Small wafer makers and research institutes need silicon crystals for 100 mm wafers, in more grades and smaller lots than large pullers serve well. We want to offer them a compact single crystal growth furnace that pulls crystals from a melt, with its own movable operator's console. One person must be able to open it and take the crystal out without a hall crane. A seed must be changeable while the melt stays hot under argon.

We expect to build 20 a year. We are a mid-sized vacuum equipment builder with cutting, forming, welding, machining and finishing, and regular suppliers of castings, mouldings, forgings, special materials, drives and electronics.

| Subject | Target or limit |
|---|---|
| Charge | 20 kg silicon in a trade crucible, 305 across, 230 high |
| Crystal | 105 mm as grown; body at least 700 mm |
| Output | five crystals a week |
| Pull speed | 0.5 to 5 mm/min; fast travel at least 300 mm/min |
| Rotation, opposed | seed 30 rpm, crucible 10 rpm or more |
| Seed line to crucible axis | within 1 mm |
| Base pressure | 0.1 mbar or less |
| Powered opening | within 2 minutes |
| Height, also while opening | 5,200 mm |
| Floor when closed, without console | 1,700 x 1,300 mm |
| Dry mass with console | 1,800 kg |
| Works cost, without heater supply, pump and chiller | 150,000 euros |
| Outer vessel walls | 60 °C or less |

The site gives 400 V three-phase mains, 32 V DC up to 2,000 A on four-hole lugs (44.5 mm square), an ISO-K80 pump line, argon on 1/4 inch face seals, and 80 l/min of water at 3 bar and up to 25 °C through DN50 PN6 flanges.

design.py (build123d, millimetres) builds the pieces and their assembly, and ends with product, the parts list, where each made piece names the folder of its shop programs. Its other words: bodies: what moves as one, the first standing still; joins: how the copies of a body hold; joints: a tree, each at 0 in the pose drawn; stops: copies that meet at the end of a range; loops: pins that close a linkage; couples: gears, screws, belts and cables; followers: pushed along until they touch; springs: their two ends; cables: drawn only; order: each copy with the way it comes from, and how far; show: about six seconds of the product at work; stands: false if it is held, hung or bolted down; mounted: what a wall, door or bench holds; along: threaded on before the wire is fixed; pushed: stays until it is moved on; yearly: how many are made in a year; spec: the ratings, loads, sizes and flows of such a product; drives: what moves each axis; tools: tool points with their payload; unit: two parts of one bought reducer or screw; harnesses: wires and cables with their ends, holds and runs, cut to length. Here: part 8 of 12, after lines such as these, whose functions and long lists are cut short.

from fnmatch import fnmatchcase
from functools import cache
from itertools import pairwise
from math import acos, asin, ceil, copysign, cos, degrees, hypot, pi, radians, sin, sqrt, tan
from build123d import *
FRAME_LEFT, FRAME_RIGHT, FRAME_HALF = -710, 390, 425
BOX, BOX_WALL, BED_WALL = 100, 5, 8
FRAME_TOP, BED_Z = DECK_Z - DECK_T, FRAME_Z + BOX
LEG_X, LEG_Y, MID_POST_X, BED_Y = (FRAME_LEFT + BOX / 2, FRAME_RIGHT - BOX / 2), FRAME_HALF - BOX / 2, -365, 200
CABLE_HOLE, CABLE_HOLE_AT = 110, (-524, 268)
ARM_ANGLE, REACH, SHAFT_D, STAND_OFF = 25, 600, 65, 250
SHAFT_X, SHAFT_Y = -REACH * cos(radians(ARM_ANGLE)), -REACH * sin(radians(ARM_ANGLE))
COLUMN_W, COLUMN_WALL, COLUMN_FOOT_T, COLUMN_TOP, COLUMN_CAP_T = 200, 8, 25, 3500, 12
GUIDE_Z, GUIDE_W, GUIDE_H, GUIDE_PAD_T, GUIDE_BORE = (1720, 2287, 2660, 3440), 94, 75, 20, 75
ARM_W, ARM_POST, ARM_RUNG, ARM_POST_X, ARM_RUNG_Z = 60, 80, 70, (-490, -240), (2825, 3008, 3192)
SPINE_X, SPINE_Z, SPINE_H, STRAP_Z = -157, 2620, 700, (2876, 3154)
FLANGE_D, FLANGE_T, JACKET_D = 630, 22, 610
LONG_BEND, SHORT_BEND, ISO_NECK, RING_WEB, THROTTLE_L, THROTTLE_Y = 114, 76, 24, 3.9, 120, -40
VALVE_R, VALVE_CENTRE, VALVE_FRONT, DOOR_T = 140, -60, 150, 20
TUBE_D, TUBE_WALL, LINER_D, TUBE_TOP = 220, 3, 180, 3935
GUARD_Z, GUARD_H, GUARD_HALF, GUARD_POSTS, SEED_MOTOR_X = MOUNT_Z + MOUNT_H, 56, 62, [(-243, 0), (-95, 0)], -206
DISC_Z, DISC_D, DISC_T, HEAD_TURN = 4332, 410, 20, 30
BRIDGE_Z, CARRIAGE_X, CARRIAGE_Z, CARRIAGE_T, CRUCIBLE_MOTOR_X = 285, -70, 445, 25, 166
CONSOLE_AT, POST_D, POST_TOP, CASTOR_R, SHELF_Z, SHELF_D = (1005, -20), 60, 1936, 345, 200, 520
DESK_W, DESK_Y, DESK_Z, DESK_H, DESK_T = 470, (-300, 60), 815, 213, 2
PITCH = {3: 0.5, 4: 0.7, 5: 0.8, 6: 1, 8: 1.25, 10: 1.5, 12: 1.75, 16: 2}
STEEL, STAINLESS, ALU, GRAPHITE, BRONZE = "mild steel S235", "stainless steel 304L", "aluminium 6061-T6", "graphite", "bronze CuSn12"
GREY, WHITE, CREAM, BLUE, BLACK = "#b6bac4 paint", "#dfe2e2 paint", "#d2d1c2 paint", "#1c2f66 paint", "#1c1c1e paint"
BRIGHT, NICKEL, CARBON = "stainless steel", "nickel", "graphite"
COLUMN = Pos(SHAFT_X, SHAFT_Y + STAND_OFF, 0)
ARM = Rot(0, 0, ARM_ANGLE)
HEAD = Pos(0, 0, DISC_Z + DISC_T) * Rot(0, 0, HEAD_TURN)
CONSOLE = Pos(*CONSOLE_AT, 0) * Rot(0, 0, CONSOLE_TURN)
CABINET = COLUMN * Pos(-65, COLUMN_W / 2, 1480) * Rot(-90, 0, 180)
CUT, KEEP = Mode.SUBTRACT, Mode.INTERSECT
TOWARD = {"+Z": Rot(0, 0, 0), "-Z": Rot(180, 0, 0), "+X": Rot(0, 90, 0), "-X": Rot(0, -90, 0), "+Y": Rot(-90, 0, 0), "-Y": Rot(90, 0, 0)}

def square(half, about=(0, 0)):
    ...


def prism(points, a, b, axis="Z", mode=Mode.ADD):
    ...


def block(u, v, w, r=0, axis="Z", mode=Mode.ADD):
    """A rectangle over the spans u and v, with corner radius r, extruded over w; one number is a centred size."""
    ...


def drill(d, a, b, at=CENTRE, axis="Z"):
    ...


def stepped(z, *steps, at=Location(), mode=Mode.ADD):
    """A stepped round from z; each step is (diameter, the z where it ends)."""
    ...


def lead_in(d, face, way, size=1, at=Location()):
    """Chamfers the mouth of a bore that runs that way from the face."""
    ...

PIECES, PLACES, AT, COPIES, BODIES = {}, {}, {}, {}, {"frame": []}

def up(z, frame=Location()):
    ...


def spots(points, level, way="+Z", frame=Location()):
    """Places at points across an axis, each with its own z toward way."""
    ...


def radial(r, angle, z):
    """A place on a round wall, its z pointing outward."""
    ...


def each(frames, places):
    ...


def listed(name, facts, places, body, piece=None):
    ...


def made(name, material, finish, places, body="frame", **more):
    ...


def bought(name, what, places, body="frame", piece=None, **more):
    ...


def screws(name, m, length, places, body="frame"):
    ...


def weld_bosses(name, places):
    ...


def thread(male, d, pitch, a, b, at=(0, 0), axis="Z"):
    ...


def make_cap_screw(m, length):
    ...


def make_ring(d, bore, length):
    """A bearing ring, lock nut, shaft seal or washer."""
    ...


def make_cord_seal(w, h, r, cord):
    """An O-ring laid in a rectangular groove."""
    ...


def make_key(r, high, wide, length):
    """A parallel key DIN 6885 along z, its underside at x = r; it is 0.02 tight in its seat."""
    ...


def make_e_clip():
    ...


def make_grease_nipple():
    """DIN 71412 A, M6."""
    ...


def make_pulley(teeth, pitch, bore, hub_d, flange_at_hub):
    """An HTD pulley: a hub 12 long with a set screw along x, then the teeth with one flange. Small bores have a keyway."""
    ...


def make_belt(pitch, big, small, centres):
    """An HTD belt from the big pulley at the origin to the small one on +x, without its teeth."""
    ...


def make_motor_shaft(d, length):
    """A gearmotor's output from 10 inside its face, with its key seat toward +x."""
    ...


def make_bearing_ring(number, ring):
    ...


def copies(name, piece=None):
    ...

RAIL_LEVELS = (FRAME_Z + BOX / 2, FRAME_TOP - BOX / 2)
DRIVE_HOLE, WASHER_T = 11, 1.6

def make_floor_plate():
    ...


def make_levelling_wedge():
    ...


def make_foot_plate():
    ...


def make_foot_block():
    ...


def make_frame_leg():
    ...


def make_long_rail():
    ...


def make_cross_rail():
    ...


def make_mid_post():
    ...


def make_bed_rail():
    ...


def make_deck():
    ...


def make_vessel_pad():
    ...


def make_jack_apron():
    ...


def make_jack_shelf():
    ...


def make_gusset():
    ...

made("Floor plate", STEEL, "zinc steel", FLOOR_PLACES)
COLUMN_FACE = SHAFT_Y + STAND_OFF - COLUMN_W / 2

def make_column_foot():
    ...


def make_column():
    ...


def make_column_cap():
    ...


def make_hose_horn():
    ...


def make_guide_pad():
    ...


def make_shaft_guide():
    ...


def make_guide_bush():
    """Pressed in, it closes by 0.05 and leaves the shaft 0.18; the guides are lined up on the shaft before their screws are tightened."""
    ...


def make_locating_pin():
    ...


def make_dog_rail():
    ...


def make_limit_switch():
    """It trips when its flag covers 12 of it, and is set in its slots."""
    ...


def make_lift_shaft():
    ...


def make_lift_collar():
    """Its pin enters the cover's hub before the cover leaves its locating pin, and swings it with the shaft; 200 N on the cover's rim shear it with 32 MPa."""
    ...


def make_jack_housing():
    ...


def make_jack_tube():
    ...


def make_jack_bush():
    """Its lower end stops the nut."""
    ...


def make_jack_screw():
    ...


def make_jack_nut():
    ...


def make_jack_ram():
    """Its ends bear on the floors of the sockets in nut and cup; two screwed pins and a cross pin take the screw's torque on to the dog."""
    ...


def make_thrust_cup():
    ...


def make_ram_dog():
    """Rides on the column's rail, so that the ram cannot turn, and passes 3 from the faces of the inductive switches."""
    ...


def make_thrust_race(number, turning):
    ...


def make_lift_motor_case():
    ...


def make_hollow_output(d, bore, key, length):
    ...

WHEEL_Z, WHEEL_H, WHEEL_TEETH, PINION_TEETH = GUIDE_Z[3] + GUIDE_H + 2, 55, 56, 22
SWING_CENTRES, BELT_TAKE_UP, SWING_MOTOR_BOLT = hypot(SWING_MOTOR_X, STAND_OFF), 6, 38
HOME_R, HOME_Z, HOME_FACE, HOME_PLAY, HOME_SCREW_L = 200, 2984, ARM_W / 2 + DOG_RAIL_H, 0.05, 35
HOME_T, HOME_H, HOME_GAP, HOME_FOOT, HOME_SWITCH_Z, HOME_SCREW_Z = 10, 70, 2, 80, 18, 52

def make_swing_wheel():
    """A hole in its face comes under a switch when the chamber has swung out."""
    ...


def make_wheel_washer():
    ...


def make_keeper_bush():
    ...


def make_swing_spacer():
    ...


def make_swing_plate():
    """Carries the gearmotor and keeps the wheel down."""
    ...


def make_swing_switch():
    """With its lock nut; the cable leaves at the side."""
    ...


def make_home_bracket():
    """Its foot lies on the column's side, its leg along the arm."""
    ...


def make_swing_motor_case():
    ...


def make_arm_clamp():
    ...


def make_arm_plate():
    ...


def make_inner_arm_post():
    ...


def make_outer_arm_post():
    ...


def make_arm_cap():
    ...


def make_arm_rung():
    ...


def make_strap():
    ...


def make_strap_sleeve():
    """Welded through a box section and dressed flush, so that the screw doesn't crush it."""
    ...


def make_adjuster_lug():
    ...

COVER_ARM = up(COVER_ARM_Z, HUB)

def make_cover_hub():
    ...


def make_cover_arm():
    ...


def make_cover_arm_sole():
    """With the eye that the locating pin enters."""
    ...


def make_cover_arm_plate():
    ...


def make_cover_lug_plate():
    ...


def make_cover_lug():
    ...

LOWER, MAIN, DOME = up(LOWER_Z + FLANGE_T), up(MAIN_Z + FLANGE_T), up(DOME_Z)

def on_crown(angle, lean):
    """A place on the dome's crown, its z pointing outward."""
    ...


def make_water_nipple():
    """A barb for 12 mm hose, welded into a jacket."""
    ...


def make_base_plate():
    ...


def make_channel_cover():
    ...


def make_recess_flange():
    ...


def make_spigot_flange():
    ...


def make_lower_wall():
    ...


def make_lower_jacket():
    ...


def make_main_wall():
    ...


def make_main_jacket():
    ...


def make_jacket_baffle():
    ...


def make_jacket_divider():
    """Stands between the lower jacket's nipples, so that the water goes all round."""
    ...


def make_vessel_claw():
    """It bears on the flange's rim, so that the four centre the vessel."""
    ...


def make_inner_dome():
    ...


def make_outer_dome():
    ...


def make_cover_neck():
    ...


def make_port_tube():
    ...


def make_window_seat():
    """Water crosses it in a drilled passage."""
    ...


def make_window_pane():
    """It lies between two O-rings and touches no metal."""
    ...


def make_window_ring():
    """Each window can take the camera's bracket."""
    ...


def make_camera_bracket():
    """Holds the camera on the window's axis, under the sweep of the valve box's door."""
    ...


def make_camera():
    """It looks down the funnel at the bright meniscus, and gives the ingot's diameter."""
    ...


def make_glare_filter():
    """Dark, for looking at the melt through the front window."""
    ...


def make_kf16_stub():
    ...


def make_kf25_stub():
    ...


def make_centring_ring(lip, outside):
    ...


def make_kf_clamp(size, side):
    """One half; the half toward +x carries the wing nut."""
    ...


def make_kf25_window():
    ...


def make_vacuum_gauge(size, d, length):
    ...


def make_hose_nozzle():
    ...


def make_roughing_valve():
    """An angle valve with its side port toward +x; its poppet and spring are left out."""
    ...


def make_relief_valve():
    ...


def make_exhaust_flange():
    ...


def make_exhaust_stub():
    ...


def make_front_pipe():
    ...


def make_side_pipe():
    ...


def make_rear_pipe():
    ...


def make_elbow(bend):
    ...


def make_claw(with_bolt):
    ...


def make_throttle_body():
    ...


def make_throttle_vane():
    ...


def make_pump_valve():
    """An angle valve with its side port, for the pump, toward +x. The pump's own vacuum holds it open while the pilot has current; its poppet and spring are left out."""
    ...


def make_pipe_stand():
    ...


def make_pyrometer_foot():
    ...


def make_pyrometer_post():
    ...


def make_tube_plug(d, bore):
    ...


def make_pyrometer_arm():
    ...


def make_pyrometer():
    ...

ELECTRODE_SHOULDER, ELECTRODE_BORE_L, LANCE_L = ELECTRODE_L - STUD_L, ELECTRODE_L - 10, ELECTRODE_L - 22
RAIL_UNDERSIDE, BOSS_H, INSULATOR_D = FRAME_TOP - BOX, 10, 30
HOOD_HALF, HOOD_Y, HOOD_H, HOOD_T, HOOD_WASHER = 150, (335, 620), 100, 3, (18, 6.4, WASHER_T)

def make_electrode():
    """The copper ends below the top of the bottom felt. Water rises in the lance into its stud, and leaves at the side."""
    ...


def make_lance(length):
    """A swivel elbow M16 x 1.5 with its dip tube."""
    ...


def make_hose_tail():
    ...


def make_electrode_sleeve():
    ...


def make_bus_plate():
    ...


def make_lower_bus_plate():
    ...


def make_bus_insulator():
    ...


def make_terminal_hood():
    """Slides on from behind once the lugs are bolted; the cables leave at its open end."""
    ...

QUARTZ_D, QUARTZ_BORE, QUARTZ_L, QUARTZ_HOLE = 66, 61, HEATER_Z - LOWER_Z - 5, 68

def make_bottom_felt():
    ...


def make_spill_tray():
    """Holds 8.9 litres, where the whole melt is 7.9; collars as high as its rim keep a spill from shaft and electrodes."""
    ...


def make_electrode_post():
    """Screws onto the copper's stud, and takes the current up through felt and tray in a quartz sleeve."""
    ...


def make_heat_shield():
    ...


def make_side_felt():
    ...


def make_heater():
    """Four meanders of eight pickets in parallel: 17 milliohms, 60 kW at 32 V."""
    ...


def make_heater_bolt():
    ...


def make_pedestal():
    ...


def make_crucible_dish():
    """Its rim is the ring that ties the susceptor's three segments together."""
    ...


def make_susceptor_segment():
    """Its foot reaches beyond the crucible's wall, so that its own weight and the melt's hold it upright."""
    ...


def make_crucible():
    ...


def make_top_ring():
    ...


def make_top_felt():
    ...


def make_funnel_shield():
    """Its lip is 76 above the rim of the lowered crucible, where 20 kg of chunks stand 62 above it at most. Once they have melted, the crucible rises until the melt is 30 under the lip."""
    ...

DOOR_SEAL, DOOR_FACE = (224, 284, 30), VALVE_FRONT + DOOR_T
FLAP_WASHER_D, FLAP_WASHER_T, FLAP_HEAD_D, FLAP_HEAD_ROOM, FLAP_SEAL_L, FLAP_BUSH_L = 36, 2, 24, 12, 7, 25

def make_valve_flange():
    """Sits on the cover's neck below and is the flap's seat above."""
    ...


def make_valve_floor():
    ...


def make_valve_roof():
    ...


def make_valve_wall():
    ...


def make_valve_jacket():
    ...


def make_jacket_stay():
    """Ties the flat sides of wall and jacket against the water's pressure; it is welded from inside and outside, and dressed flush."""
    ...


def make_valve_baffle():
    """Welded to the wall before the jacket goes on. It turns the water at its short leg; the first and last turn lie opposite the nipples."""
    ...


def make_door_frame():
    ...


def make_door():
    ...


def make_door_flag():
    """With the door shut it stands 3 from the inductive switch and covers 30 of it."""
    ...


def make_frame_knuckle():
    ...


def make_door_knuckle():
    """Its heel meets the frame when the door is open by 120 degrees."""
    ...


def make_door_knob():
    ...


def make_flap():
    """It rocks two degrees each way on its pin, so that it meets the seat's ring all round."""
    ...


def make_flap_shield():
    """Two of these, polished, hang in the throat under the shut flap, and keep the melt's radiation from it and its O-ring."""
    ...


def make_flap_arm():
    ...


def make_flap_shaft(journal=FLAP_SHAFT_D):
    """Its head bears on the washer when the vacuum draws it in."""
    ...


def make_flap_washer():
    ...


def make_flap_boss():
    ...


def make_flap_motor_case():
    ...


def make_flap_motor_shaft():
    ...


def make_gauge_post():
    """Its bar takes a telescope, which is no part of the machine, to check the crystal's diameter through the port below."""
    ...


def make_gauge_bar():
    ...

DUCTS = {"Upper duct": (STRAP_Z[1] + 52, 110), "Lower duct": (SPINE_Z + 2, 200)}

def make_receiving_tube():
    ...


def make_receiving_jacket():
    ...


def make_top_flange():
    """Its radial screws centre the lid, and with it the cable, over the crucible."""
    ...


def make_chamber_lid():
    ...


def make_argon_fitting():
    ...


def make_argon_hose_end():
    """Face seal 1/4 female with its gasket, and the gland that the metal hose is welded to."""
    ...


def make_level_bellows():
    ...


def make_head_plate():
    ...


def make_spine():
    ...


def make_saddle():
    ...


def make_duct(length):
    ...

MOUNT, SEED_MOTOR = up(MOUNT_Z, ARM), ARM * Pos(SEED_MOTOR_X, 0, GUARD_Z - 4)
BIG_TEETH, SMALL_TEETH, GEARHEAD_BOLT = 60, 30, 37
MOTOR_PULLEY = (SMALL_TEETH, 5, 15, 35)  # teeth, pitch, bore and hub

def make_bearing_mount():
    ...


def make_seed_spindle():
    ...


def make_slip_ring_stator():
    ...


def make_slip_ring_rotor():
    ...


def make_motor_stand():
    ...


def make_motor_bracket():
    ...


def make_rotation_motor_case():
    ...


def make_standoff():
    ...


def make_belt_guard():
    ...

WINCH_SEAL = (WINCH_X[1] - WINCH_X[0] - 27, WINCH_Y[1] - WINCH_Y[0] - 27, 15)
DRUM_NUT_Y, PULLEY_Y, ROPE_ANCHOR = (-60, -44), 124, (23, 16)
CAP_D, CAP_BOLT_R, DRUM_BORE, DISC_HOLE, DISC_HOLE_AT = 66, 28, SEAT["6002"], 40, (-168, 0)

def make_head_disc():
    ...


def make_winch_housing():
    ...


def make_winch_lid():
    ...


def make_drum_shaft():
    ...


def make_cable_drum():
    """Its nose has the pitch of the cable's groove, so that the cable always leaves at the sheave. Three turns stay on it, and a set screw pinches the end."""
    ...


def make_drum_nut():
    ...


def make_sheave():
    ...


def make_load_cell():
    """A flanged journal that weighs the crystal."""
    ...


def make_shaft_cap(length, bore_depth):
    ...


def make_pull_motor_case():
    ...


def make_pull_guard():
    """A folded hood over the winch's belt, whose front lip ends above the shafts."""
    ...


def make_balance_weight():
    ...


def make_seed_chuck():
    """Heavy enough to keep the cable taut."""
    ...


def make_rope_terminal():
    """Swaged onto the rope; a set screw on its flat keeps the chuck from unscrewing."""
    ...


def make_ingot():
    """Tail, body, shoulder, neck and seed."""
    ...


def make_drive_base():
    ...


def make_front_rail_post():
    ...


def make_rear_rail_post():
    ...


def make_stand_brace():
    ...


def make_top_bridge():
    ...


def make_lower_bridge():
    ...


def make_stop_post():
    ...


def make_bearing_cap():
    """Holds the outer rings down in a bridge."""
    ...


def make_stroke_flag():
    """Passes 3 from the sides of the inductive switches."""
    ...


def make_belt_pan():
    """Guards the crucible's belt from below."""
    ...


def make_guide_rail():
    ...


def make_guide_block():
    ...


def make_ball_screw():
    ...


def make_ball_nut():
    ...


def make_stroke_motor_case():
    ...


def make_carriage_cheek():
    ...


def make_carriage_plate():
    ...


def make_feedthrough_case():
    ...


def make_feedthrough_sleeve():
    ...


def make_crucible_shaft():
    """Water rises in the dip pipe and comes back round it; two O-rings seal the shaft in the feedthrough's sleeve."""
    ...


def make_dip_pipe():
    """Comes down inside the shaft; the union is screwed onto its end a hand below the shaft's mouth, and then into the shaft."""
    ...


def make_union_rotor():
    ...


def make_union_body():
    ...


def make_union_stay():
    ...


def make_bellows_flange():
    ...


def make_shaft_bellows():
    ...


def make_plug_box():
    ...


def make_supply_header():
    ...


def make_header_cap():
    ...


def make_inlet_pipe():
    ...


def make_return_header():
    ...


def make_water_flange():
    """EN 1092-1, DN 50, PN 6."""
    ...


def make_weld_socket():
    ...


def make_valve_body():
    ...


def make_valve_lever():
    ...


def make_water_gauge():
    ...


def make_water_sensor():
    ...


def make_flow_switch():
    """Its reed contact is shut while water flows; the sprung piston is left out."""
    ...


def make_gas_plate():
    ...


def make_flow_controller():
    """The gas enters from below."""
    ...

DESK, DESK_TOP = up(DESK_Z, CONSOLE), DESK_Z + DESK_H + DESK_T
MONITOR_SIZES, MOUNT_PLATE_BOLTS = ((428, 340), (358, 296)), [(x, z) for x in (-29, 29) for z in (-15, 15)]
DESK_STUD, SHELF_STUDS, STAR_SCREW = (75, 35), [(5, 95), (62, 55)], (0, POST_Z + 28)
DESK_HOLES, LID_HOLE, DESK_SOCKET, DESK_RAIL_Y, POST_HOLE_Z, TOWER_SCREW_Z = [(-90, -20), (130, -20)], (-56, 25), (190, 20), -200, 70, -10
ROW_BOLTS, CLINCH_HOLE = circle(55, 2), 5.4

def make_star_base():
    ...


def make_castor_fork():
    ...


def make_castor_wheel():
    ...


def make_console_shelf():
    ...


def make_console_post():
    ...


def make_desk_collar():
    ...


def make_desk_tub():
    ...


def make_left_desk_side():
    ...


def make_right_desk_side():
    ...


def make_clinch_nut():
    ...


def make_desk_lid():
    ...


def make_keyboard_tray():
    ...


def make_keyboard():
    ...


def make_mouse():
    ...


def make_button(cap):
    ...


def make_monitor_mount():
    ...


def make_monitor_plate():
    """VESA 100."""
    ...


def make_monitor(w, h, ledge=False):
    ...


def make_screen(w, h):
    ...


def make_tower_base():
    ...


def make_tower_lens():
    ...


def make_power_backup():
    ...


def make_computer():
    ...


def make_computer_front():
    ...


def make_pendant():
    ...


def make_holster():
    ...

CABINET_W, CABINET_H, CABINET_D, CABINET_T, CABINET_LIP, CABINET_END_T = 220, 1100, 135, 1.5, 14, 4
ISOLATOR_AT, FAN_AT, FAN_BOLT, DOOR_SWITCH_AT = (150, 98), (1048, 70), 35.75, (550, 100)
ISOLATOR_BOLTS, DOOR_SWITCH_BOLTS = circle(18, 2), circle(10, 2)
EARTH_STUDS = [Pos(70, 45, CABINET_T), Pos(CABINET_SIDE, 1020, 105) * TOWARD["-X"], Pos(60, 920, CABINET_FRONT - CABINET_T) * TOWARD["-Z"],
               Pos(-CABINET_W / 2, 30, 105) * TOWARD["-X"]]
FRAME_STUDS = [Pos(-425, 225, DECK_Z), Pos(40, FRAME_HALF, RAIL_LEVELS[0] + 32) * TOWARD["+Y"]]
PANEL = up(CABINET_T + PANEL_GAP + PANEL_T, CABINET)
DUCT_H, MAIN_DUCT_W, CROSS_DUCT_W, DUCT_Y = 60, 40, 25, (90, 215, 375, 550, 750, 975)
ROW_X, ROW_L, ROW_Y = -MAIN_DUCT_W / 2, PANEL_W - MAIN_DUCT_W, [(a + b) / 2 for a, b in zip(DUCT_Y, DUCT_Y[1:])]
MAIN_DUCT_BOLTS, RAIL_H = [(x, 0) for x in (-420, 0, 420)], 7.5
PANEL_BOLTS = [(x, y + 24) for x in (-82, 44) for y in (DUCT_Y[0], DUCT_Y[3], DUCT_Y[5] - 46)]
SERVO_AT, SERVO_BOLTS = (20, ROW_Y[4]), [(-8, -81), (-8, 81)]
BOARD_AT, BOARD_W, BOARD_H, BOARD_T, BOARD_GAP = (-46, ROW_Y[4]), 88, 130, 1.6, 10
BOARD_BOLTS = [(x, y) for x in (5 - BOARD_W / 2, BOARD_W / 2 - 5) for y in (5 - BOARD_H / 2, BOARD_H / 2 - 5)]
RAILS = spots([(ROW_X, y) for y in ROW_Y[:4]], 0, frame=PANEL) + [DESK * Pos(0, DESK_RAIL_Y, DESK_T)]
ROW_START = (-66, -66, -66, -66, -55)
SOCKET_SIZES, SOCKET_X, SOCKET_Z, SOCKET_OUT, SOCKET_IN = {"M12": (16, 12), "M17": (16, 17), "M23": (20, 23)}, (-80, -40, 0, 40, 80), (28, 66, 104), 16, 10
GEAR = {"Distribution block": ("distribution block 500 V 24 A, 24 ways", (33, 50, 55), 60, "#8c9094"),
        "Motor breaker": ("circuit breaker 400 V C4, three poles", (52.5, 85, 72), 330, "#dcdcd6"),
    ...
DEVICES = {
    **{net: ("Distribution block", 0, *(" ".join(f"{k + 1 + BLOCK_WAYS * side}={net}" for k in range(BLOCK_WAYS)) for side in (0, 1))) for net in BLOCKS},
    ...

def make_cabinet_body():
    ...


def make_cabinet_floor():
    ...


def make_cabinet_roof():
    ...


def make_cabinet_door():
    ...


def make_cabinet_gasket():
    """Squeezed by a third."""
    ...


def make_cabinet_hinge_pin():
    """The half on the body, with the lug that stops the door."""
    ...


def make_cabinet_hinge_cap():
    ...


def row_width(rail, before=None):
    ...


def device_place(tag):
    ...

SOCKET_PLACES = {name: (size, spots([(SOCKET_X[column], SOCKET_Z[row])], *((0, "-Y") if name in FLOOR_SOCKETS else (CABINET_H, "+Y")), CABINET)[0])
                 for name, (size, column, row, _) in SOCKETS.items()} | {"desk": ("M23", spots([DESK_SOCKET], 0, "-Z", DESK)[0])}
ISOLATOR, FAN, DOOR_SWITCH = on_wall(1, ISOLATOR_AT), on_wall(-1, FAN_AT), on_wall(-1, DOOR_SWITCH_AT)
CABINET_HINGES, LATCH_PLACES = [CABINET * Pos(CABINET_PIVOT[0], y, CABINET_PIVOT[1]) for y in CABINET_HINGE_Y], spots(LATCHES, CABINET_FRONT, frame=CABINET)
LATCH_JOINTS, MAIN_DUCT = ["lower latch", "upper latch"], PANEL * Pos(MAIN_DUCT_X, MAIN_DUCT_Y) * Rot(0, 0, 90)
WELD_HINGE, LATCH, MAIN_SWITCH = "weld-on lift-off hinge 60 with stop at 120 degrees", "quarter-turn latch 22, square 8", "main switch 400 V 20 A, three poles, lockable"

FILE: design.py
listed("Latch nut", PIECES["Lock ring"], LATCH_PLACES, "cabinet door", "Lock ring")
for size, (m, _) in SOCKET_SIZES.items():
    bought(f"{size} socket", f"panel socket {size} with leads, M{m}x1.5", [at for kind, at in SOCKET_PLACES.values() if kind == size], material="brass C360", finish=NICKEL,
           threads=[thread(True, m, 1.5, 0, -SOCKET_IN)])
bought("Socket nut", "lock nut M20x1.5", up(-DESK_T - 4, SOCKET_PLACES["desk"][1]), material="brass C360", finish=NICKEL, threads=[thread(False, 20, 1.5, 0, 4)])
bought("Isolator", MAIN_SWITCH, ISOLATOR, finish="#55585c plastic", grams=130, threads=[thread(False, 4, PITCH[4], 0, -10, at) for at in ISOLATOR_BOLTS])
bought("Isolator handle", MAIN_SWITCH, ISOLATOR, finish="#b02020 plastic", grams=40)
screws("Isolator screw", 4, 12, spots(ISOLATOR_BOLTS, 6, frame=ISOLATOR))
bought("Cabinet fan", "fan 80 x 25, 24 V 2 W", FAN, finish="black plastic", grams=90, threads=[thread(False, 4, PITCH[4], 0, -12, at) for at in square(FAN_BOLT)])
bought("Cabinet switch", "door interlock switch 24 V 6 A, two poles", DOOR_SWITCH, finish="black plastic", grams=35, threads=[thread(False, 4, PITCH[4], 0, -12, at) for at in DOOR_SWITCH_BOLTS])
screws("Cabinet wall screw", 4, 12, spots(square(FAN_BOLT), CABINET_T, frame=FAN) + spots(DOOR_SWITCH_BOLTS, CABINET_T, frame=DOOR_SWITCH))
bought("Earth stud", "weld-on earth stud M6 with nut", each([CABINET], EARTH_STUDS) + FRAME_STUDS + spots(SHELF_STUDS, SHELF_Z, frame=CONSOLE) + spots([DESK_STUD], 0, "-Z", DESK),
       ["frame", "frame", "cabinet door"] + 6 * ["frame"], material=STEEL, finish="copper")
weld_bosses("Panel boss", spots(PANEL_BOLTS, CABINET_T, frame=CABINET))
made("Mounting plate", "galvanised steel DX51D", "zinc steel", PANEL)
screws("Panel screw", 6, 12, spots(PANEL_BOLTS, 0, frame=PANEL))
bought("Mounting rail", f"DIN rail 35 x 7.5, {ROW_L - 2} long", RAILS, material="galvanised steel DX51D", finish="zinc steel")
for duct, width, places in (("Main duct", MAIN_DUCT_W, MAIN_DUCT), ("Cross duct", CROSS_DUCT_W, spots([(ROW_X, y) for y in DUCT_Y], 0, frame=PANEL))):
    for part in (duct, duct + " lid"):
        bought(part, f"slotted wiring duct {width} x {DUCT_H} with lid", places, material="PVC", finish="#8c9094 plastic")
screws("Mounting rail screw", 4, 8, each(RAILS, spots(ROW_BOLTS, 1)))
screws("Panel gear screw", 4, 8, each(AT["Cross duct"], spots(ROW_BOLTS, 1.5)) + spots(MAIN_DUCT_BOLTS, 1.5, frame=MAIN_DUCT) + spots(SERVO_BOLTS, 3, frame=device_place("T1")))
for gear, (what, _, grams, colour) in GEAR.items():
    bought(gear, what, [device_place(tag) for tag, device in DEVICES.items() if device[0] == gear], finish=colour + " plastic", grams=grams)
bought("End clamp", "end clamp for DIN rail", [at * Pos(ROW_START[k] + x, 0) for k, at in enumerate(RAILS) for x in (-2.5, row_width(k) + 2.5)], material="PA6", finish="#8c9094 plastic")
bought("Board standoff", f"hexagon standoff M3x{BOARD_GAP}, male and female", spots(BOARD_BOLTS, 0, frame=PANEL * Pos(*BOARD_AT)), material="brass C360", finish="brass",
       threads=[thread(True, 3, PITCH[3], 0, -5), thread(False, 3, PITCH[3], BOARD_GAP, BOARD_GAP - 6)])
made("Interface board", "FR4", "#1c6034 plastic", PANEL * Pos(*BOARD_AT, BOARD_GAP))
screws("Board screw", 3, 6, spots(BOARD_BOLTS, BOARD_T, frame=AT["Interface board"][0]))


# ---------------------------------------------------------------- weld-on eyes and tabs that hold hoses and cables
TAB_L, TAB_H, TAB_T, TIE_MOUNT_H, LINER_T = 50, 15, 5, 6, 3


def make_tie_tab():
    with BuildPart() as p:
        prism([(-TAB_L / 2, 0), (TAB_L / 2, 0), (TAB_L / 2, 5), (12, TAB_H, 5), (-12, TAB_H, 5), (-TAB_L / 2, 5)], -TAB_T / 2, TAB_T / 2, "Y")
        block(14, (5, 10), TAB_T, 2, "Y", CUT)
    return p.part


def make_tie_mount():
    with BuildPart() as p:
        block(28, 28, (0, 2), 2)
        block(12, 6, (2, TIE_MOUNT_H))
        block(6, 6, (2, 4.5), mode=CUT)
    return p.part


def make_hose_eye(bore, reach):
    half = bore / 2 + LINER_T + 7
    with BuildPart() as p:
        prism([(-half, 0), (half, 0), (half, reach + half, half - 2), (-half, reach + half, half - 2)], -5, 5, "X")
        drill(bore + 2 * LINER_T, -5, 5, [(0, reach)], "X")
    return p.part


def make_grommet(hole, wall):
    with BuildPart() as p:
        stepped(-wall / 2 - 2, (hole + 6, -wall / 2), (hole, wall / 2), (hole + 6, wall / 2 + 2))
        drill(hole - 2 * LINER_T, -wall, wall + 2)
        lead_in(hole - 2 * LINER_T, wall / 2 + 2, -1)
        lead_in(hole - 2 * LINER_T, -wall / 2 - 2, 1)
    return p.part


# The copy that each is welded to, its body and its place; the hoses run along its x
FRAME_TABS = [("Mid post-2", "frame", Pos(MID_POST_X - BOX / 2, LEG_Y + 30, 700) * TOWARD["-X"]),
              *(("Column-1", "frame", at) for at in spots([(60, 2300), (60, 2900), (60, 3400)], -COLUMN_W / 2, "-X", COLUMN)),
              ("Arm rung-2", "upper", ARM * Pos(-310, ARM_W / 2, ARM_RUNG_Z[1]) * TOWARD["+Y"] * Rot(0, 0, 50)),
              ("Hose horn-1", "frame", AT["Hose horn"][0] * Pos(78, 6, 150) * TOWARD["+Y"] * Rot(0, 0, 35)),
              ("Column-1", "frame", COLUMN * Pos(COLUMN_W / 2, -40, 1380) * TOWARD["+X"] * Rot(0, 0, 90)),
              ("Long rail-4", "frame", Pos(CABLE_HOLE_AT[0], LEG_Y - BOX / 2, RAIL_LEVELS[1]) * TOWARD["-Y"] * Rot(0, 0, 90)),
              ("Mid post-2", "frame", Pos(MID_POST_X, LEG_Y + BOX / 2, 300) * TOWARD["+Y"] * Rot(0, 0, 90)),
              ("Long rail-2", "frame", Pos(180, LEG_Y + BOX / 2, RAIL_LEVELS[0]) * TOWARD["+Y"]),
              *(("Long rail-4", "frame", Pos(x, FRAME_HALF, RAIL_LEVELS[1]) * TOWARD["+Y"] * Rot(0, 0, turn)) for x, turn in ((-270, 90), (-170, 90), (20, 0), (-440, 0))),
              ("Cross rail-4", "frame", Pos(LEG_X[1] - 25, -10, FRAME_TOP - BOX) * TOWARD["-Z"] * Rot(0, 0, 90)),
              *(("Cross rail-5", "frame", Pos(MID_POST_X, y, FRAME_TOP - BOX) * TOWARD["-Z"]) for y in (-100, -150)),
              ("Mid post-2", "frame", Pos(MID_POST_X - BOX / 2, LEG_Y - 20, 450) * TOWARD["-X"]),
              *(("Frame leg-1", "frame", Pos(LEG_X[0] + x, BOX / 2 - LEG_Y, 740) * TOWARD["+Y"] * Rot(0, 0, 90)) for x in (-30, 5)),
              *(("Bed rail-2", "frame", at) for at in spots([(-200, 130), (40, 130)], BED_Y + 30, "+Y")),
              *(("Column-1", "frame", at) for at in spots([(-40, 1980), (20, 1480)], -COLUMN_W / 2, "-X", COLUMN)),
              ("Cover arm-1", "cover", COVER_ARM * Pos(160, 20, 55) * TOWARD["+Y"] * Rot(0, 0, 90)),
              *(("Column-1", "frame", at) for at in spots([(70, z) for z in (1860, 2220, 2580)], COLUMN_W / 2, "+X", COLUMN)),
              ("Column-1", "frame", COLUMN * Pos(COLUMN_W / 2, 45, 1380) * TOWARD["+X"] * Rot(0, 0, 90)),
              ("Column-1", "frame", COLUMN * Pos(COLUMN_W / 2, 40, HOME_Z + HOME_SWITCH_Z) * TOWARD["+X"] * Rot(0, 0, 90)),
              ("Long rail-4", "frame", Pos(-220, FRAME_HALF, RAIL_LEVELS[1]) * TOWARD["+Y"] * Rot(0, 0, 90)),
              *(("Desk tub-1", "frame", at) for at in spots([(100, -75), (-60, -75)], DESK_T, frame=DESK))]
VESSEL_TABS = [*(("Valve jacket-1", "upper", Pos(x, -VALVE_R, z) * TOWARD["-Y"] * Rot(0, 0, rise)) for x, z, rise in ((-40, 2148, 20), (80, 2235, 42))),
               ("Spine-1", "upper", ARM * Pos(SPINE_X + 20, ARM_W / 2, 3295) * TOWARD["+Y"] * Rot(0, 0, 90)), ("Receiving jacket-1", "upper", radial(TUBE_D / 2, 160, 3700)),
               ("Valve jacket-1", "upper", Pos(-30, VALVE_R, 2405) * TOWARD["+Y"] * Rot(0, 0, 90)), ("Main jacket-1", "frame", radial(JACKET_D / 2, 128, 1500)),
               ("Valve jacket-1", "upper", Pos(VALVE_CENTRE, 0, 0) * radial(VALVE_R, 150, 2262) * Rot(0, 0, 90)),
               *(("Outer dome-1", "cover", DOME * on_crown(angle, lean) * Rot(0, 0, turn)) for angle, lean, turn in ((165, 17, 80), (115, 21, 105), (65, 23, 90))),
               ("Main jacket-1", "frame", radial(JACKET_D / 2, 115, 1500))]
RISER_EYE = (57.5, 52)
made("Riser eye", STEEL, BLACK, [Pos(FRAME_LEFT, -160, RAIL_LEVELS[1]) * TOWARD["-X"], Pos(SHAFT_X, COLUMN_FACE, GUIDE_Z[1] + GUIDE_H + 41) * TOWARD["-Y"]])
made("Tie tab", STAINLESS, WHITE, [at for _, _, at in FRAME_TABS], [body for _, body, _ in FRAME_TABS])
listed("Vessel tab", PIECES["Tie tab"], [at for _, _, at in VESSEL_TABS], [body for _, body, _ in VESSEL_TABS], "Tie tab")
# The copy that each tie mount is stuck to, its body and its place
TIE_MOUNTS = [("Motor bracket-1", "upper", MOUNT * Pos(-130, 50, 56) * TOWARD["+Y"] * Rot(0, 0, 90)),
              ("Head disc-1", "head", HEAD * Rot(0, 0, -68) * Pos(175, 0, -DISC_T) * TOWARD["-Z"]),
              ("Desk lid-1", "frame", CONSOLE * Pos(100, 40, DESK_TOP) * Rot(0, 0, 90)),
              ("Belt guard-1", "upper", ARM * Pos(-125, GUARD_HALF, GUARD_Z + 20) * TOWARD["+Y"] * Rot(0, 0, 110)),
              ("Head disc-1", "head", HEAD * Pos(-85, 105, -DISC_T) * TOWARD["-Z"])]
bought("Tie mount", "self-adhesive cable tie mount 28 x 28", [at for _, _, at in TIE_MOUNTS], [body for _, body, _ in TIE_MOUNTS], material="PA6", finish="black plastic")
# Each grommet's hole, the wall that it sits in, and its places
GROMMETS = {"Riser grommet": (RISER_EYE[0] + 2 * LINER_T, 10, each(AT["Riser eye"], spots([(0, RISER_EYE[1])], 0, "+X"))),
            "Desk grommet": (50, DESK_T, spots(DESK_HOLES, DESK_T / 2, frame=DESK) + spots([LID_HOLE], DESK_H + DESK_T / 2, frame=DESK)),
            "Disc grommet": (DISC_HOLE, DISC_T, spots([DISC_HOLE_AT], -DISC_T / 2, frame=HEAD)),
            "Post grommet": (16, 5, spots([(0, POST_HOLE_Z)], 2.5 - POST_D / 2, "-Y", DESK))}
for grommet, (hole, wall, places) in GROMMETS.items():
    bought(grommet, f"split rubber grommet {hole:g} x {wall}", places, "head" if grommet == "Disc grommet" else "frame", material="rubber EPDM", finish="black rubber")


# ---------------------------------------------------------------- assembly
if __name__ == "__main__":
    assembly = Compound(children=[
        *copies("Floor plate", make_floor_plate()),  # Floor plate
        *copies("Levelling wedge", make_levelling_wedge()),  # Levelling wedge
        *copies("Foot plate", make_foot_plate()),  # Foot plate
        *copies("Foot block", make_foot_block()),  # Foot block
        *copies("Frame leg", make_frame_leg()),  # Frame leg
        *copies("Long rail", make_long_rail()),  # Long rail
        *copies("Cross rail", make_cross_rail()),  # Cross rail
        *copies("Mid post", make_mid_post()),  # Mid post
        *copies("Bed rail", make_bed_rail()),  # Bed rail
        *copies("Deck", make_deck()),  # Deck
        *copies("Vessel pad", make_vessel_pad()),  # Vessel pad
        *copies("Jack apron", make_jack_apron()),  # Jack apron
        *copies("Jack shelf", make_jack_shelf()),  # Jack shelf
        *copies("Gusset", make_gusset()),  # Gusset
        *copies("Column foot", make_column_foot()),  # Column foot
        *copies("Column", make_column()),  # Column
        *copies("Column cap", make_column_cap()),  # Column cap
        *copies("Hose horn", make_hose_horn()),  # Hose horn
        *copies("Guide pad", make_guide_pad()),  # Guide pad
        *copies("Shaft guide", make_shaft_guide()),  # Shaft guide
        *copies("Guide bush", make_guide_bush()),  # Guide bush
        *copies("Locating pin", make_locating_pin()),  # Locating pin
        *copies("Dog rail", make_dog_rail()),  # Dog rail
        *copies("Limit switch", make_limit_switch()),  # Limit switch
        *copies("Lift shaft", make_lift_shaft()),  # Lift shaft
        *copies("Lift collar", make_lift_collar()),  # Lift collar
        *copies("Dowel 12x24"),  # Dowel 12x24
        *copies("Shaft pin"),  # Shaft pin
        *copies("Jack housing", make_jack_housing()),  # Jack housing
        *copies("Jack tube", make_jack_tube()),  # Jack tube
        *copies("Jack bush", make_jack_bush()),  # Jack bush
        *copies("O-ring 34.7x3"),  # O-ring 34.7x3
        *copies("Jack screw", make_jack_screw()),  # Jack screw
        *copies("Jack nut", make_jack_nut()),  # Jack nut
        *copies("Key 6x40", make_key(0, 6, 6, 40)),  # Key 6x40
        *copies("Jack bearing outer"),  # Jack bearing outer
        *copies("Jack bearing inner"),  # Jack bearing inner
        *copies("Jack thrust seat", make_thrust_race("51204", False)),  # Jack thrust seat
        *copies("Jack thrust race", make_thrust_race("51204", True)),  # Jack thrust race
        *copies("Jack ram", make_jack_ram()),  # Jack ram
        *copies("Dowel 10x50"),  # Dowel 10x50
        *copies("Thrust cup", make_thrust_cup()),  # Thrust cup
        *copies("Ram dog", make_ram_dog()),  # Ram dog
        *copies("Shaft thrust seat", make_thrust_race("51208", False)),  # Shaft thrust seat
        *copies("Shaft thrust race", make_thrust_race("51208", True)),  # Shaft thrust race
        *copies("Lift motor case", make_lift_motor_case()),  # Lift motor case
        *copies("Lift motor output", make_hollow_output(35, 18, 6, 70)),  # Lift motor output
        *copies("Wheel washer", make_wheel_washer()),  # Wheel washer
        *copies("Keeper bush", make_keeper_bush()),  # Keeper bush
        *copies("Swing wheel", make_swing_wheel()),  # Swing wheel
        *copies("Feather key", make_key(SHAFT_D / 2 - 6.8, 11, 17.9, 50)),  # Feather key
        *copies("Swing belt", make_belt(8, WHEEL_TEETH, PINION_TEETH, SWING_CENTRES)),  # Swing belt
        *copies("Swing spacer", make_swing_spacer()),  # Swing spacer
        *copies("Swing plate", make_swing_plate()),  # Swing plate
        *copies("Home bracket", make_home_bracket()),  # Home bracket
        *copies("Swing switch", make_swing_switch()),  # Swing switch
        *copies("Swing motor case", make_swing_motor_case()),  # Swing motor case
        *copies("Swing motor shaft", make_motor_shaft(18, 69)),  # Swing motor shaft
        *copies("Swing pinion", make_pulley(PINION_TEETH, 8, 18, 40, False)),  # Swing pinion
        *copies("Arm clamp", make_arm_clamp()),  # Arm clamp
        *copies("Arm plate", make_arm_plate()),  # Arm plate
        *copies("Inner arm post", make_inner_arm_post()),  # Inner arm post
        *copies("Outer arm post", make_outer_arm_post()),  # Outer arm post
        *copies("Arm cap", make_arm_cap()),  # Arm cap
        *copies("Arm rung", make_arm_rung()),  # Arm rung
        *copies("Strap", make_strap()),  # Strap
        *copies("Strap sleeve", make_strap_sleeve()),  # Strap sleeve
        *copies("Strap nut"),  # Strap nut
        *copies("Adjuster lug", make_adjuster_lug()),  # Adjuster lug
        *copies("Cover hub", make_cover_hub()),  # Cover hub
        *copies("Cover arm", make_cover_arm()),  # Cover arm
        *copies("Cover arm sole", make_cover_arm_sole()),  # Cover arm sole
        *copies("Cover arm plate", make_cover_arm_plate()),  # Cover arm plate
        *copies("Cover lug plate", make_cover_lug_plate()),  # Cover lug plate
        *copies("Cover lug", make_cover_lug()),  # Cover lug
        *copies("Grease nipple", make_grease_nipple()),  # Grease nipple
        *copies("Base plate", make_base_plate()),  # Base plate
        *copies("Channel cover", make_channel_cover()),  # Channel cover
        *copies("Recess flange", make_recess_flange()),  # Recess flange
        *copies("Spigot flange", make_spigot_flange()),  # Spigot flange
        *copies("O-ring 586x6"),  # O-ring 586x6
        *copies("Lower wall", make_lower_wall()),  # Lower wall
        *copies("Lower jacket", make_lower_jacket()),  # Lower jacket
        *copies("Jacket divider", make_jacket_divider()),  # Jacket divider
        *copies("Main wall", make_main_wall()),  # Main wall
        *copies("Main jacket", make_main_jacket()),  # Main jacket
        *copies("Jacket baffle", make_jacket_baffle()),  # Jacket baffle
        *copies("Vessel claw", make_vessel_claw()),  # Vessel claw
        *copies("Inner dome", make_inner_dome()),  # Inner dome
        *copies("Outer dome", make_outer_dome()),  # Outer dome
        *copies("Cover neck", make_cover_neck()),  # Cover neck
        *copies("O-ring 220x5"),  # O-ring 220x5
        *copies("Port tube", make_port_tube()),  # Port tube
        *copies("Window seat", make_window_seat()),  # Window seat
        *copies("O-ring 75x3"),  # O-ring 75x3
        *copies("Window pane", make_window_pane()),  # Window pane
        *copies("Window ring", make_window_ring()),  # Window ring
        *copies("Camera bracket", make_camera_bracket()),  # Camera bracket
        *copies("Camera", make_camera()),  # Camera
        *copies("Glare filter", make_glare_filter()),  # Glare filter
        *copies("Exhaust stub", make_exhaust_stub()),  # Exhaust stub
        *copies("Long elbow", make_elbow(LONG_BEND)),  # Long elbow
        *copies("Front pipe", make_front_pipe()),  # Front pipe
        *copies("Short elbow", make_elbow(SHORT_BEND)),  # Short elbow
        *copies("Side pipe", make_side_pipe()),  # Side pipe
        *copies("Rear pipe", make_rear_pipe()),  # Rear pipe
        *copies("Exhaust flange", make_exhaust_flange()),  # Exhaust flange
        *copies("Exhaust ring", make_centring_ring(82.7, 102)),  # Exhaust ring
        *copies("Claw clamp", make_claw(True)),  # Claw clamp
        *copies("Claw clamp jaw", make_claw(False)),  # Claw clamp jaw
        *copies("Throttle body", make_throttle_body()),  # Throttle body
        *copies("Throttle vane", make_throttle_vane()),  # Throttle vane
        *copies("Pump valve", make_pump_valve()),  # Pump valve
        *copies("Pipe stand", make_pipe_stand()),  # Pipe stand
        *copies("Pyrometer foot", make_pyrometer_foot()),  # Pyrometer foot
        *copies("Pyrometer post", make_pyrometer_post()),  # Pyrometer post
        *copies("Post plug", make_tube_plug(40, 34.1)),  # Post plug
        *copies("Pyrometer arm", make_pyrometer_arm()),  # Pyrometer arm
        *copies("Pyrometer", make_pyrometer()),  # Pyrometer
        *copies("Electrode", make_electrode()),  # Electrode
        *copies("Electrode sleeve", make_electrode_sleeve()),  # Electrode sleeve
        *copies("O-ring 38x3"),  # O-ring 38x3
        *copies("Electrode nut"),  # Electrode nut
        *copies("Bus plate", make_bus_plate()),  # Bus plate
        *copies("Lower bus plate", make_lower_bus_plate()),  # Lower bus plate
        *copies("Weld boss", make_ring(16, 6, BOSS_H)),  # Weld boss
        *copies("Bus insulator", make_bus_insulator()),  # Bus insulator
        *copies("Terminal hood", make_terminal_hood()),  # Terminal hood
        *copies("Hood washer", make_ring(*HOOD_WASHER)),  # Hood washer
        *copies("Electrode lance", make_lance(LANCE_L)),  # Electrode lance
        *copies("Electrode tail", make_hose_tail()),  # Electrode tail
        *copies("Bottom felt", make_bottom_felt()),  # Bottom felt
        *copies("Spill tray", make_spill_tray()),  # Spill tray
        *copies("Heat shield", make_heat_shield()),  # Heat shield
        *copies("Side felt", make_side_felt()),  # Side felt
        *copies("Electrode post", make_electrode_post()),  # Electrode post
        *copies("Quartz sleeve", make_ring(QUARTZ_D, QUARTZ_BORE, QUARTZ_L)),  # Quartz sleeve
        *copies("Heater", make_heater()),  # Heater
        *copies("Heater bolt", make_heater_bolt()),  # Heater bolt
        *copies("Pedestal", make_pedestal()),  # Pedestal
        *copies("Crucible dish", make_crucible_dish()),  # Crucible dish
        *copies("Susceptor segment", make_susceptor_segment()),  # Susceptor segment
        *copies("Crucible", make_crucible()),  # Crucible
        *copies("Top ring", make_top_ring()),  # Top ring
        *copies("Top felt", make_top_felt()),  # Top felt
        *copies("Funnel shield", make_funnel_shield()),  # Funnel shield
        *copies("Valve flange", make_valve_flange()),  # Valve flange
        *copies("Valve floor", make_valve_floor()),  # Valve floor
        *copies("Valve roof", make_valve_roof()),  # Valve roof
        *copies("Valve wall", make_valve_wall()),  # Valve wall
        *copies("Valve jacket", make_valve_jacket()),  # Valve jacket
        *copies("Valve baffle", make_valve_baffle()),  # Valve baffle
        *copies("Jacket stay", make_jacket_stay()),  # Jacket stay
        *copies("Door frame", make_door_frame()),  # Door frame
        *copies("Door", make_door()),  # Door
        *copies("Door flag", make_door_flag()),  # Door flag
        *copies("Door seal", make_cord_seal(*DOOR_SEAL, 5)),  # Door seal
        *copies("Frame knuckle", make_frame_knuckle()),  # Frame knuckle
        *copies("Door knuckle", make_door_knuckle()),  # Door knuckle
        *copies("Door knob", make_door_knob()),  # Door knob
        *copies("O-ring 180x5"),  # O-ring 180x5
        *copies("Flap", make_flap()),  # Flap
        *copies("Flap shield", make_flap_shield()),  # Flap shield
        *copies("Flap arm", make_flap_arm()),  # Flap arm
        *copies("Dowel 5x30"),  # Dowel 5x30
        *copies("Flap shaft", make_flap_shaft()),  # Flap shaft
        *copies("Flap boss", make_flap_boss()),  # Flap boss
        *copies("Flap bush", make_ring(22.04, 16.02, FLAP_BUSH_L)),  # Flap bush
        *copies("Flap washer", make_flap_washer()),  # Flap washer
        *copies("Flap shaft seal", make_ring(30.2, 15.7, FLAP_SEAL_L)),  # Flap shaft seal
        *copies("Flap motor case", make_flap_motor_case()),  # Flap motor case
        *copies("Flap motor shaft", make_flap_motor_shaft()),  # Flap motor shaft
        *copies("Gauge post", make_gauge_post()),  # Gauge post
        *copies("Gauge bar", make_gauge_bar()),  # Gauge bar
        *copies("KF25 stub", make_kf25_stub()),  # KF25 stub
        *copies("KF25 ring", make_centring_ring(26, 38)),  # KF25 ring
        *copies("KF25 clamp", make_kf_clamp(25, 1)),  # KF25 clamp
        *copies("KF25 clamp jaw", make_kf_clamp(25, -1)),  # KF25 clamp jaw
        *copies("KF16 stub", make_kf16_stub()),  # KF16 stub
        *copies("KF16 ring", make_centring_ring(17, 28)),  # KF16 ring
        *copies("KF16 clamp", make_kf_clamp(16, 1)),  # KF16 clamp
        *copies("KF16 clamp jaw", make_kf_clamp(16, -1)),  # KF16 clamp jaw
        *copies("Pyrometer window", make_kf25_window()),  # Pyrometer window
        *copies("Process gauge", make_vacuum_gauge(25, 50, 75)),  # Process gauge
        *copies("Relief valve", make_relief_valve()),  # Relief valve
        *copies("Hose nozzle", make_hose_nozzle()),  # Hose nozzle
        *copies("Roughing valve", make_roughing_valve()),  # Roughing valve
        *copies("Chamber gauge", make_vacuum_gauge(16, 26, 70)),  # Chamber gauge
        *copies("Receiving tube", make_receiving_tube()),  # Receiving tube
        *copies("Receiving jacket", make_receiving_jacket()),  # Receiving jacket
        *copies("Top flange", make_top_flange()),  # Top flange
        *copies("Chamber lid", make_chamber_lid()),  # Chamber lid
        *copies("Washer M8", make_ring(16, 8.4, WASHER_T)),  # Washer M8
        *copies("Argon fitting", make_argon_fitting()),  # Argon fitting
        *copies("Argon hose end", make_argon_hose_end()),  # Argon hose end
        *copies("Level bellows", make_level_bellows()),  # Level bellows
        *copies("Head plate", make_head_plate()),  # Head plate
        *copies("Spine", make_spine()),  # Spine
        *copies("Saddle", make_saddle()),  # Saddle
        *copies("Upper duct", make_duct(DUCTS["Upper duct"][1])),  # Upper duct
        *copies("Lower duct", make_duct(DUCTS["Lower duct"][1])),  # Lower duct
        *copies("Bearing mount", make_bearing_mount()),  # Bearing mount
        *copies("O-ring 78x4"),  # O-ring 78x4
        *copies("Spindle seal", make_ring(72, 35.1, 30)),  # Spindle seal
        *copies("Spindle bearing outer"),  # Spindle bearing outer
        *copies("Spindle bearing inner"),  # Spindle bearing inner
        *copies("Lock nut", make_ring(58, 40, 9)),  # Lock nut
        *copies("Seed spindle", make_seed_spindle()),  # Seed spindle
        *copies("Spindle pulley", make_pulley(BIG_TEETH, 5, 45, 64, True)),  # Spindle pulley
        *copies("Motor pulley", make_pulley(*MOTOR_PULLEY, False)),  # Motor pulley
        *copies("Seed belt", make_belt(5, BIG_TEETH, SMALL_TEETH, -SEED_MOTOR_X)),  # Seed belt
        *copies("Slip ring stator", make_slip_ring_stator()),  # Slip ring stator
        *copies("Slip ring rotor", make_slip_ring_rotor()),  # Slip ring rotor
        *copies("Motor stand", make_motor_stand()),  # Motor stand
        *copies("Motor bracket", make_motor_bracket()),  # Motor bracket
        *copies("Seed motor case", make_rotation_motor_case()),  # Seed motor case
        *copies("Seed motor shaft", make_motor_shaft(15, 40)),  # Seed motor shaft
        *copies("Standoff M4x54", make_standoff()),  # Standoff M4x54
        *copies("Belt guard", make_belt_guard()),  # Belt guard
        *copies("Head disc", make_head_disc()),  # Head disc
        *copies("O-ring 25x3"),  # O-ring 25x3
        *copies("Winch housing", make_winch_housing()),  # Winch housing
        *copies("Winch lid", make_winch_lid()),  # Winch lid
        *copies("Winch lid seal", make_cord_seal(*WINCH_SEAL, 3)),  # Winch lid seal
        *copies("Drum shaft", make_drum_shaft()),  # Drum shaft
        *copies("Cable drum", make_cable_drum()),  # Cable drum
        *copies("Drum nut", make_drum_nut()),  # Drum nut
        *copies("Bearing 6002 outer"),  # Bearing 6002 outer
        *copies("Bearing 6002 inner"),  # Bearing 6002 inner
        *copies("Sheave", make_sheave()),  # Sheave
        *copies("Sheave bearing outer"),  # Sheave bearing outer
        *copies("Sheave bearing inner"),  # Sheave bearing inner
        *copies("Sheave clip", make_e_clip()),  # Sheave clip
        *copies("Load cell", make_load_cell()),  # Load cell

        *copies("Drum encoder", make_shaft_cap(48, 10)),  # Drum encoder
        *copies("Drum seal", make_shaft_cap(18, 18)),  # Drum seal
        *copies("Drum pulley", make_pulley(BIG_TEETH, 5, 15, 40, True)),  # Drum pulley
        *copies("Pull motor case", make_pull_motor_case()),  # Pull motor case
        *copies("Pull motor shaft", make_motor_shaft(15, PULLEY_Y - 80)),  # Pull motor shaft
        *copies("Pull guard", make_pull_guard()),  # Pull guard
        *copies("Balance weight", make_balance_weight()),  # Balance weight
        *copies("Seed chuck", make_seed_chuck()),  # Seed chuck
        *copies("Seed pin", make_cap_screw(3, 25)),  # Seed pin
        *copies("Rope terminal", make_rope_terminal()),  # Rope terminal
        *copies("Ingot", make_ingot()),  # Ingot
        *copies("Drive base", make_drive_base()),  # Drive base
        *copies("Front rail post", make_front_rail_post()),  # Front rail post
        *copies("Rear rail post", make_rear_rail_post()),  # Rear rail post
        *copies("Stand brace", make_stand_brace()),  # Stand brace
        *copies("Top bridge", make_top_bridge()),  # Top bridge
        *copies("Lower bridge", make_lower_bridge()),  # Lower bridge
        *copies("Stop post", make_stop_post()),  # Stop post
        *copies("Guide rail", make_guide_rail()),  # Guide rail
        *copies("Guide block", make_guide_block()),  # Guide block
        *copies("Carriage cheek", make_carriage_cheek()),  # Carriage cheek
        *copies("Carriage plate", make_carriage_plate()),  # Carriage plate
        *copies("Ball screw", make_ball_screw()),  # Ball screw
        *copies("Ball nut", make_ball_nut()),  # Ball nut
        *copies("Screw bearing outer", make_bearing_ring("7002", "outer")),  # Screw bearing outer
        *copies("Screw bearing inner", make_bearing_ring("7002", "inner")),  # Screw bearing inner
        *copies("Screw lock nut", make_ring(25, 15, 5)),  # Screw lock nut
        *copies("Bearing cap", make_bearing_cap()),  # Bearing cap
        *copies("Key 5x30", make_key(0, 5, 5, 30)),  # Key 5x30
        *copies("Stroke motor case", make_stroke_motor_case()),  # Stroke motor case
        *copies("Stroke motor output", make_hollow_output(28, 14, 5, 68)),  # Stroke motor output
        *copies("Plug box", make_plug_box()),  # Plug box
        *copies("Feedthrough case", make_feedthrough_case()),  # Feedthrough case
        *copies("Feedthrough sleeve", make_feedthrough_sleeve()),  # Feedthrough sleeve
        *copies("Crucible shaft", make_crucible_shaft()),  # Crucible shaft
        *copies("Union rotor", make_union_rotor()),  # Union rotor
        *copies("Dip pipe", make_dip_pipe()),  # Dip pipe
        *copies("Union body", make_union_body()),  # Union body
        *copies("Union stay", make_union_stay()),  # Union stay
        *copies("Crucible motor case", make_rotation_motor_case()),  # Crucible motor case
        *copies("Crucible motor shaft", make_motor_shaft(15, 69)),  # Crucible motor shaft
        *copies("Crucible pulley", make_pulley(BIG_TEETH, 5, 55, 74, True)),  # Crucible pulley
        *copies("Short belt", make_belt(5, BIG_TEETH, SMALL_TEETH, CRUCIBLE_MOTOR_X)),  # Short belt
        *copies("Belt pan", make_belt_pan()),  # Belt pan
        *copies("Stroke flag", make_stroke_flag()),  # Stroke flag
        *copies("Bellows flange", make_bellows_flange()),  # Bellows flange
        *copies("Shaft bellows", make_shaft_bellows()),  # Shaft bellows
        *copies("Supply header", make_supply_header()),  # Supply header
        *copies("Header cap", make_header_cap()),  # Header cap
        *copies("Inlet pipe", make_inlet_pipe()),  # Inlet pipe
        *copies("Return header", make_return_header()),  # Return header
        *copies("Water flange", make_water_flange()),  # Water flange
        *copies("Weld socket", make_weld_socket()),  # Weld socket
        *copies("Water valve", make_valve_body()),  # Water valve
        *copies("Valve lever", make_valve_lever()),  # Valve lever
        *copies("Water gauge", make_water_gauge()),  # Water gauge
        *copies("Water sensor", make_water_sensor()),  # Water sensor
        *copies("Flow switch", make_flow_switch()),  # Flow switch
        *copies("Gas plate", make_gas_plate()),  # Gas plate
        *copies("Flow controller", make_flow_controller()),  # Flow controller
        *copies("Water nipple", make_water_nipple()),  # Water nipple
        *copies("Star base", make_star_base()),  # Star base
        *copies("Castor fork", make_castor_fork()),  # Castor fork
        *copies("Castor wheel", make_castor_wheel()),  # Castor wheel
        *copies("Console shelf", make_console_shelf()),  # Console shelf
        *copies("Console post", make_console_post()),  # Console post
        *copies("Desk collar", make_desk_collar()),  # Desk collar
        *copies("Desk tub", make_desk_tub()),  # Desk tub
        *copies("Left desk side", make_left_desk_side()),  # Left desk side
        *copies("Right desk side", make_right_desk_side()),  # Right desk side
        *copies("Desk lid", make_desk_lid()),  # Desk lid
        *copies("Clinch nut", make_clinch_nut()),  # Clinch nut
        *copies("Keyboard tray", make_keyboard_tray()),  # Keyboard tray
        *copies("Keyboard", make_keyboard()),  # Keyboard
        *copies("Mouse", make_mouse()),  # Mouse
        *copies("Start button", make_button(28)),  # Start button
        *copies("Mode switch", make_button(26)),  # Mode switch
        *copies("Stop button", make_button(42)),  # Stop button
        *copies("Lock ring", make_ring(29, 22, 8)),  # Lock ring
        *copies("Monitor mount", make_monitor_mount()),  # Monitor mount
        *copies("Monitor plate", make_monitor_plate()),  # Monitor plate
        *copies("Lower monitor", make_monitor(*MONITOR_SIZES[0])),  # Lower monitor
        *copies("Lower screen", make_screen(*MONITOR_SIZES[0])),  # Lower screen
        *copies("Upper monitor", make_monitor(*MONITOR_SIZES[1], ledge=True)),  # Upper monitor
        *copies("Upper screen", make_screen(*MONITOR_SIZES[1])),  # Upper screen
        *copies("Tower base", make_tower_base()),  # Tower base
        *copies("Green lens", make_tower_lens()),  # Green lens
        *copies("Amber lens", make_tower_lens()),  # Amber lens
        *copies("Red lens", make_tower_lens()),  # Red lens
        *copies("Power backup", make_power_backup()),  # Power backup
        *copies("Computer", make_computer()),  # Computer
        *copies("Computer front", make_computer_front()),  # Computer front
        *copies("Holster", make_holster()),  # Holster
        *copies("Pendant", make_pendant()),  # Pendant
        *copies("Cabinet body", make_cabinet_body()),  # Cabinet body
        *copies("Cabinet floor", make_cabinet_floor()),  # Cabinet floor
        *copies("Cabinet roof", make_cabinet_roof()),  # Cabinet roof
        *copies("Cabinet door", make_cabinet_door()),  # Cabinet door
        *copies("Cabinet gasket", make_cabinet_gasket()),  # Cabinet gasket
        *copies("Cabinet hinge pin", make_cabinet_hinge_pin()),  # Cabinet hinge pin
        *copies("Cabinet hinge cap", make_cabinet_hinge_cap()),  # Cabinet hinge cap
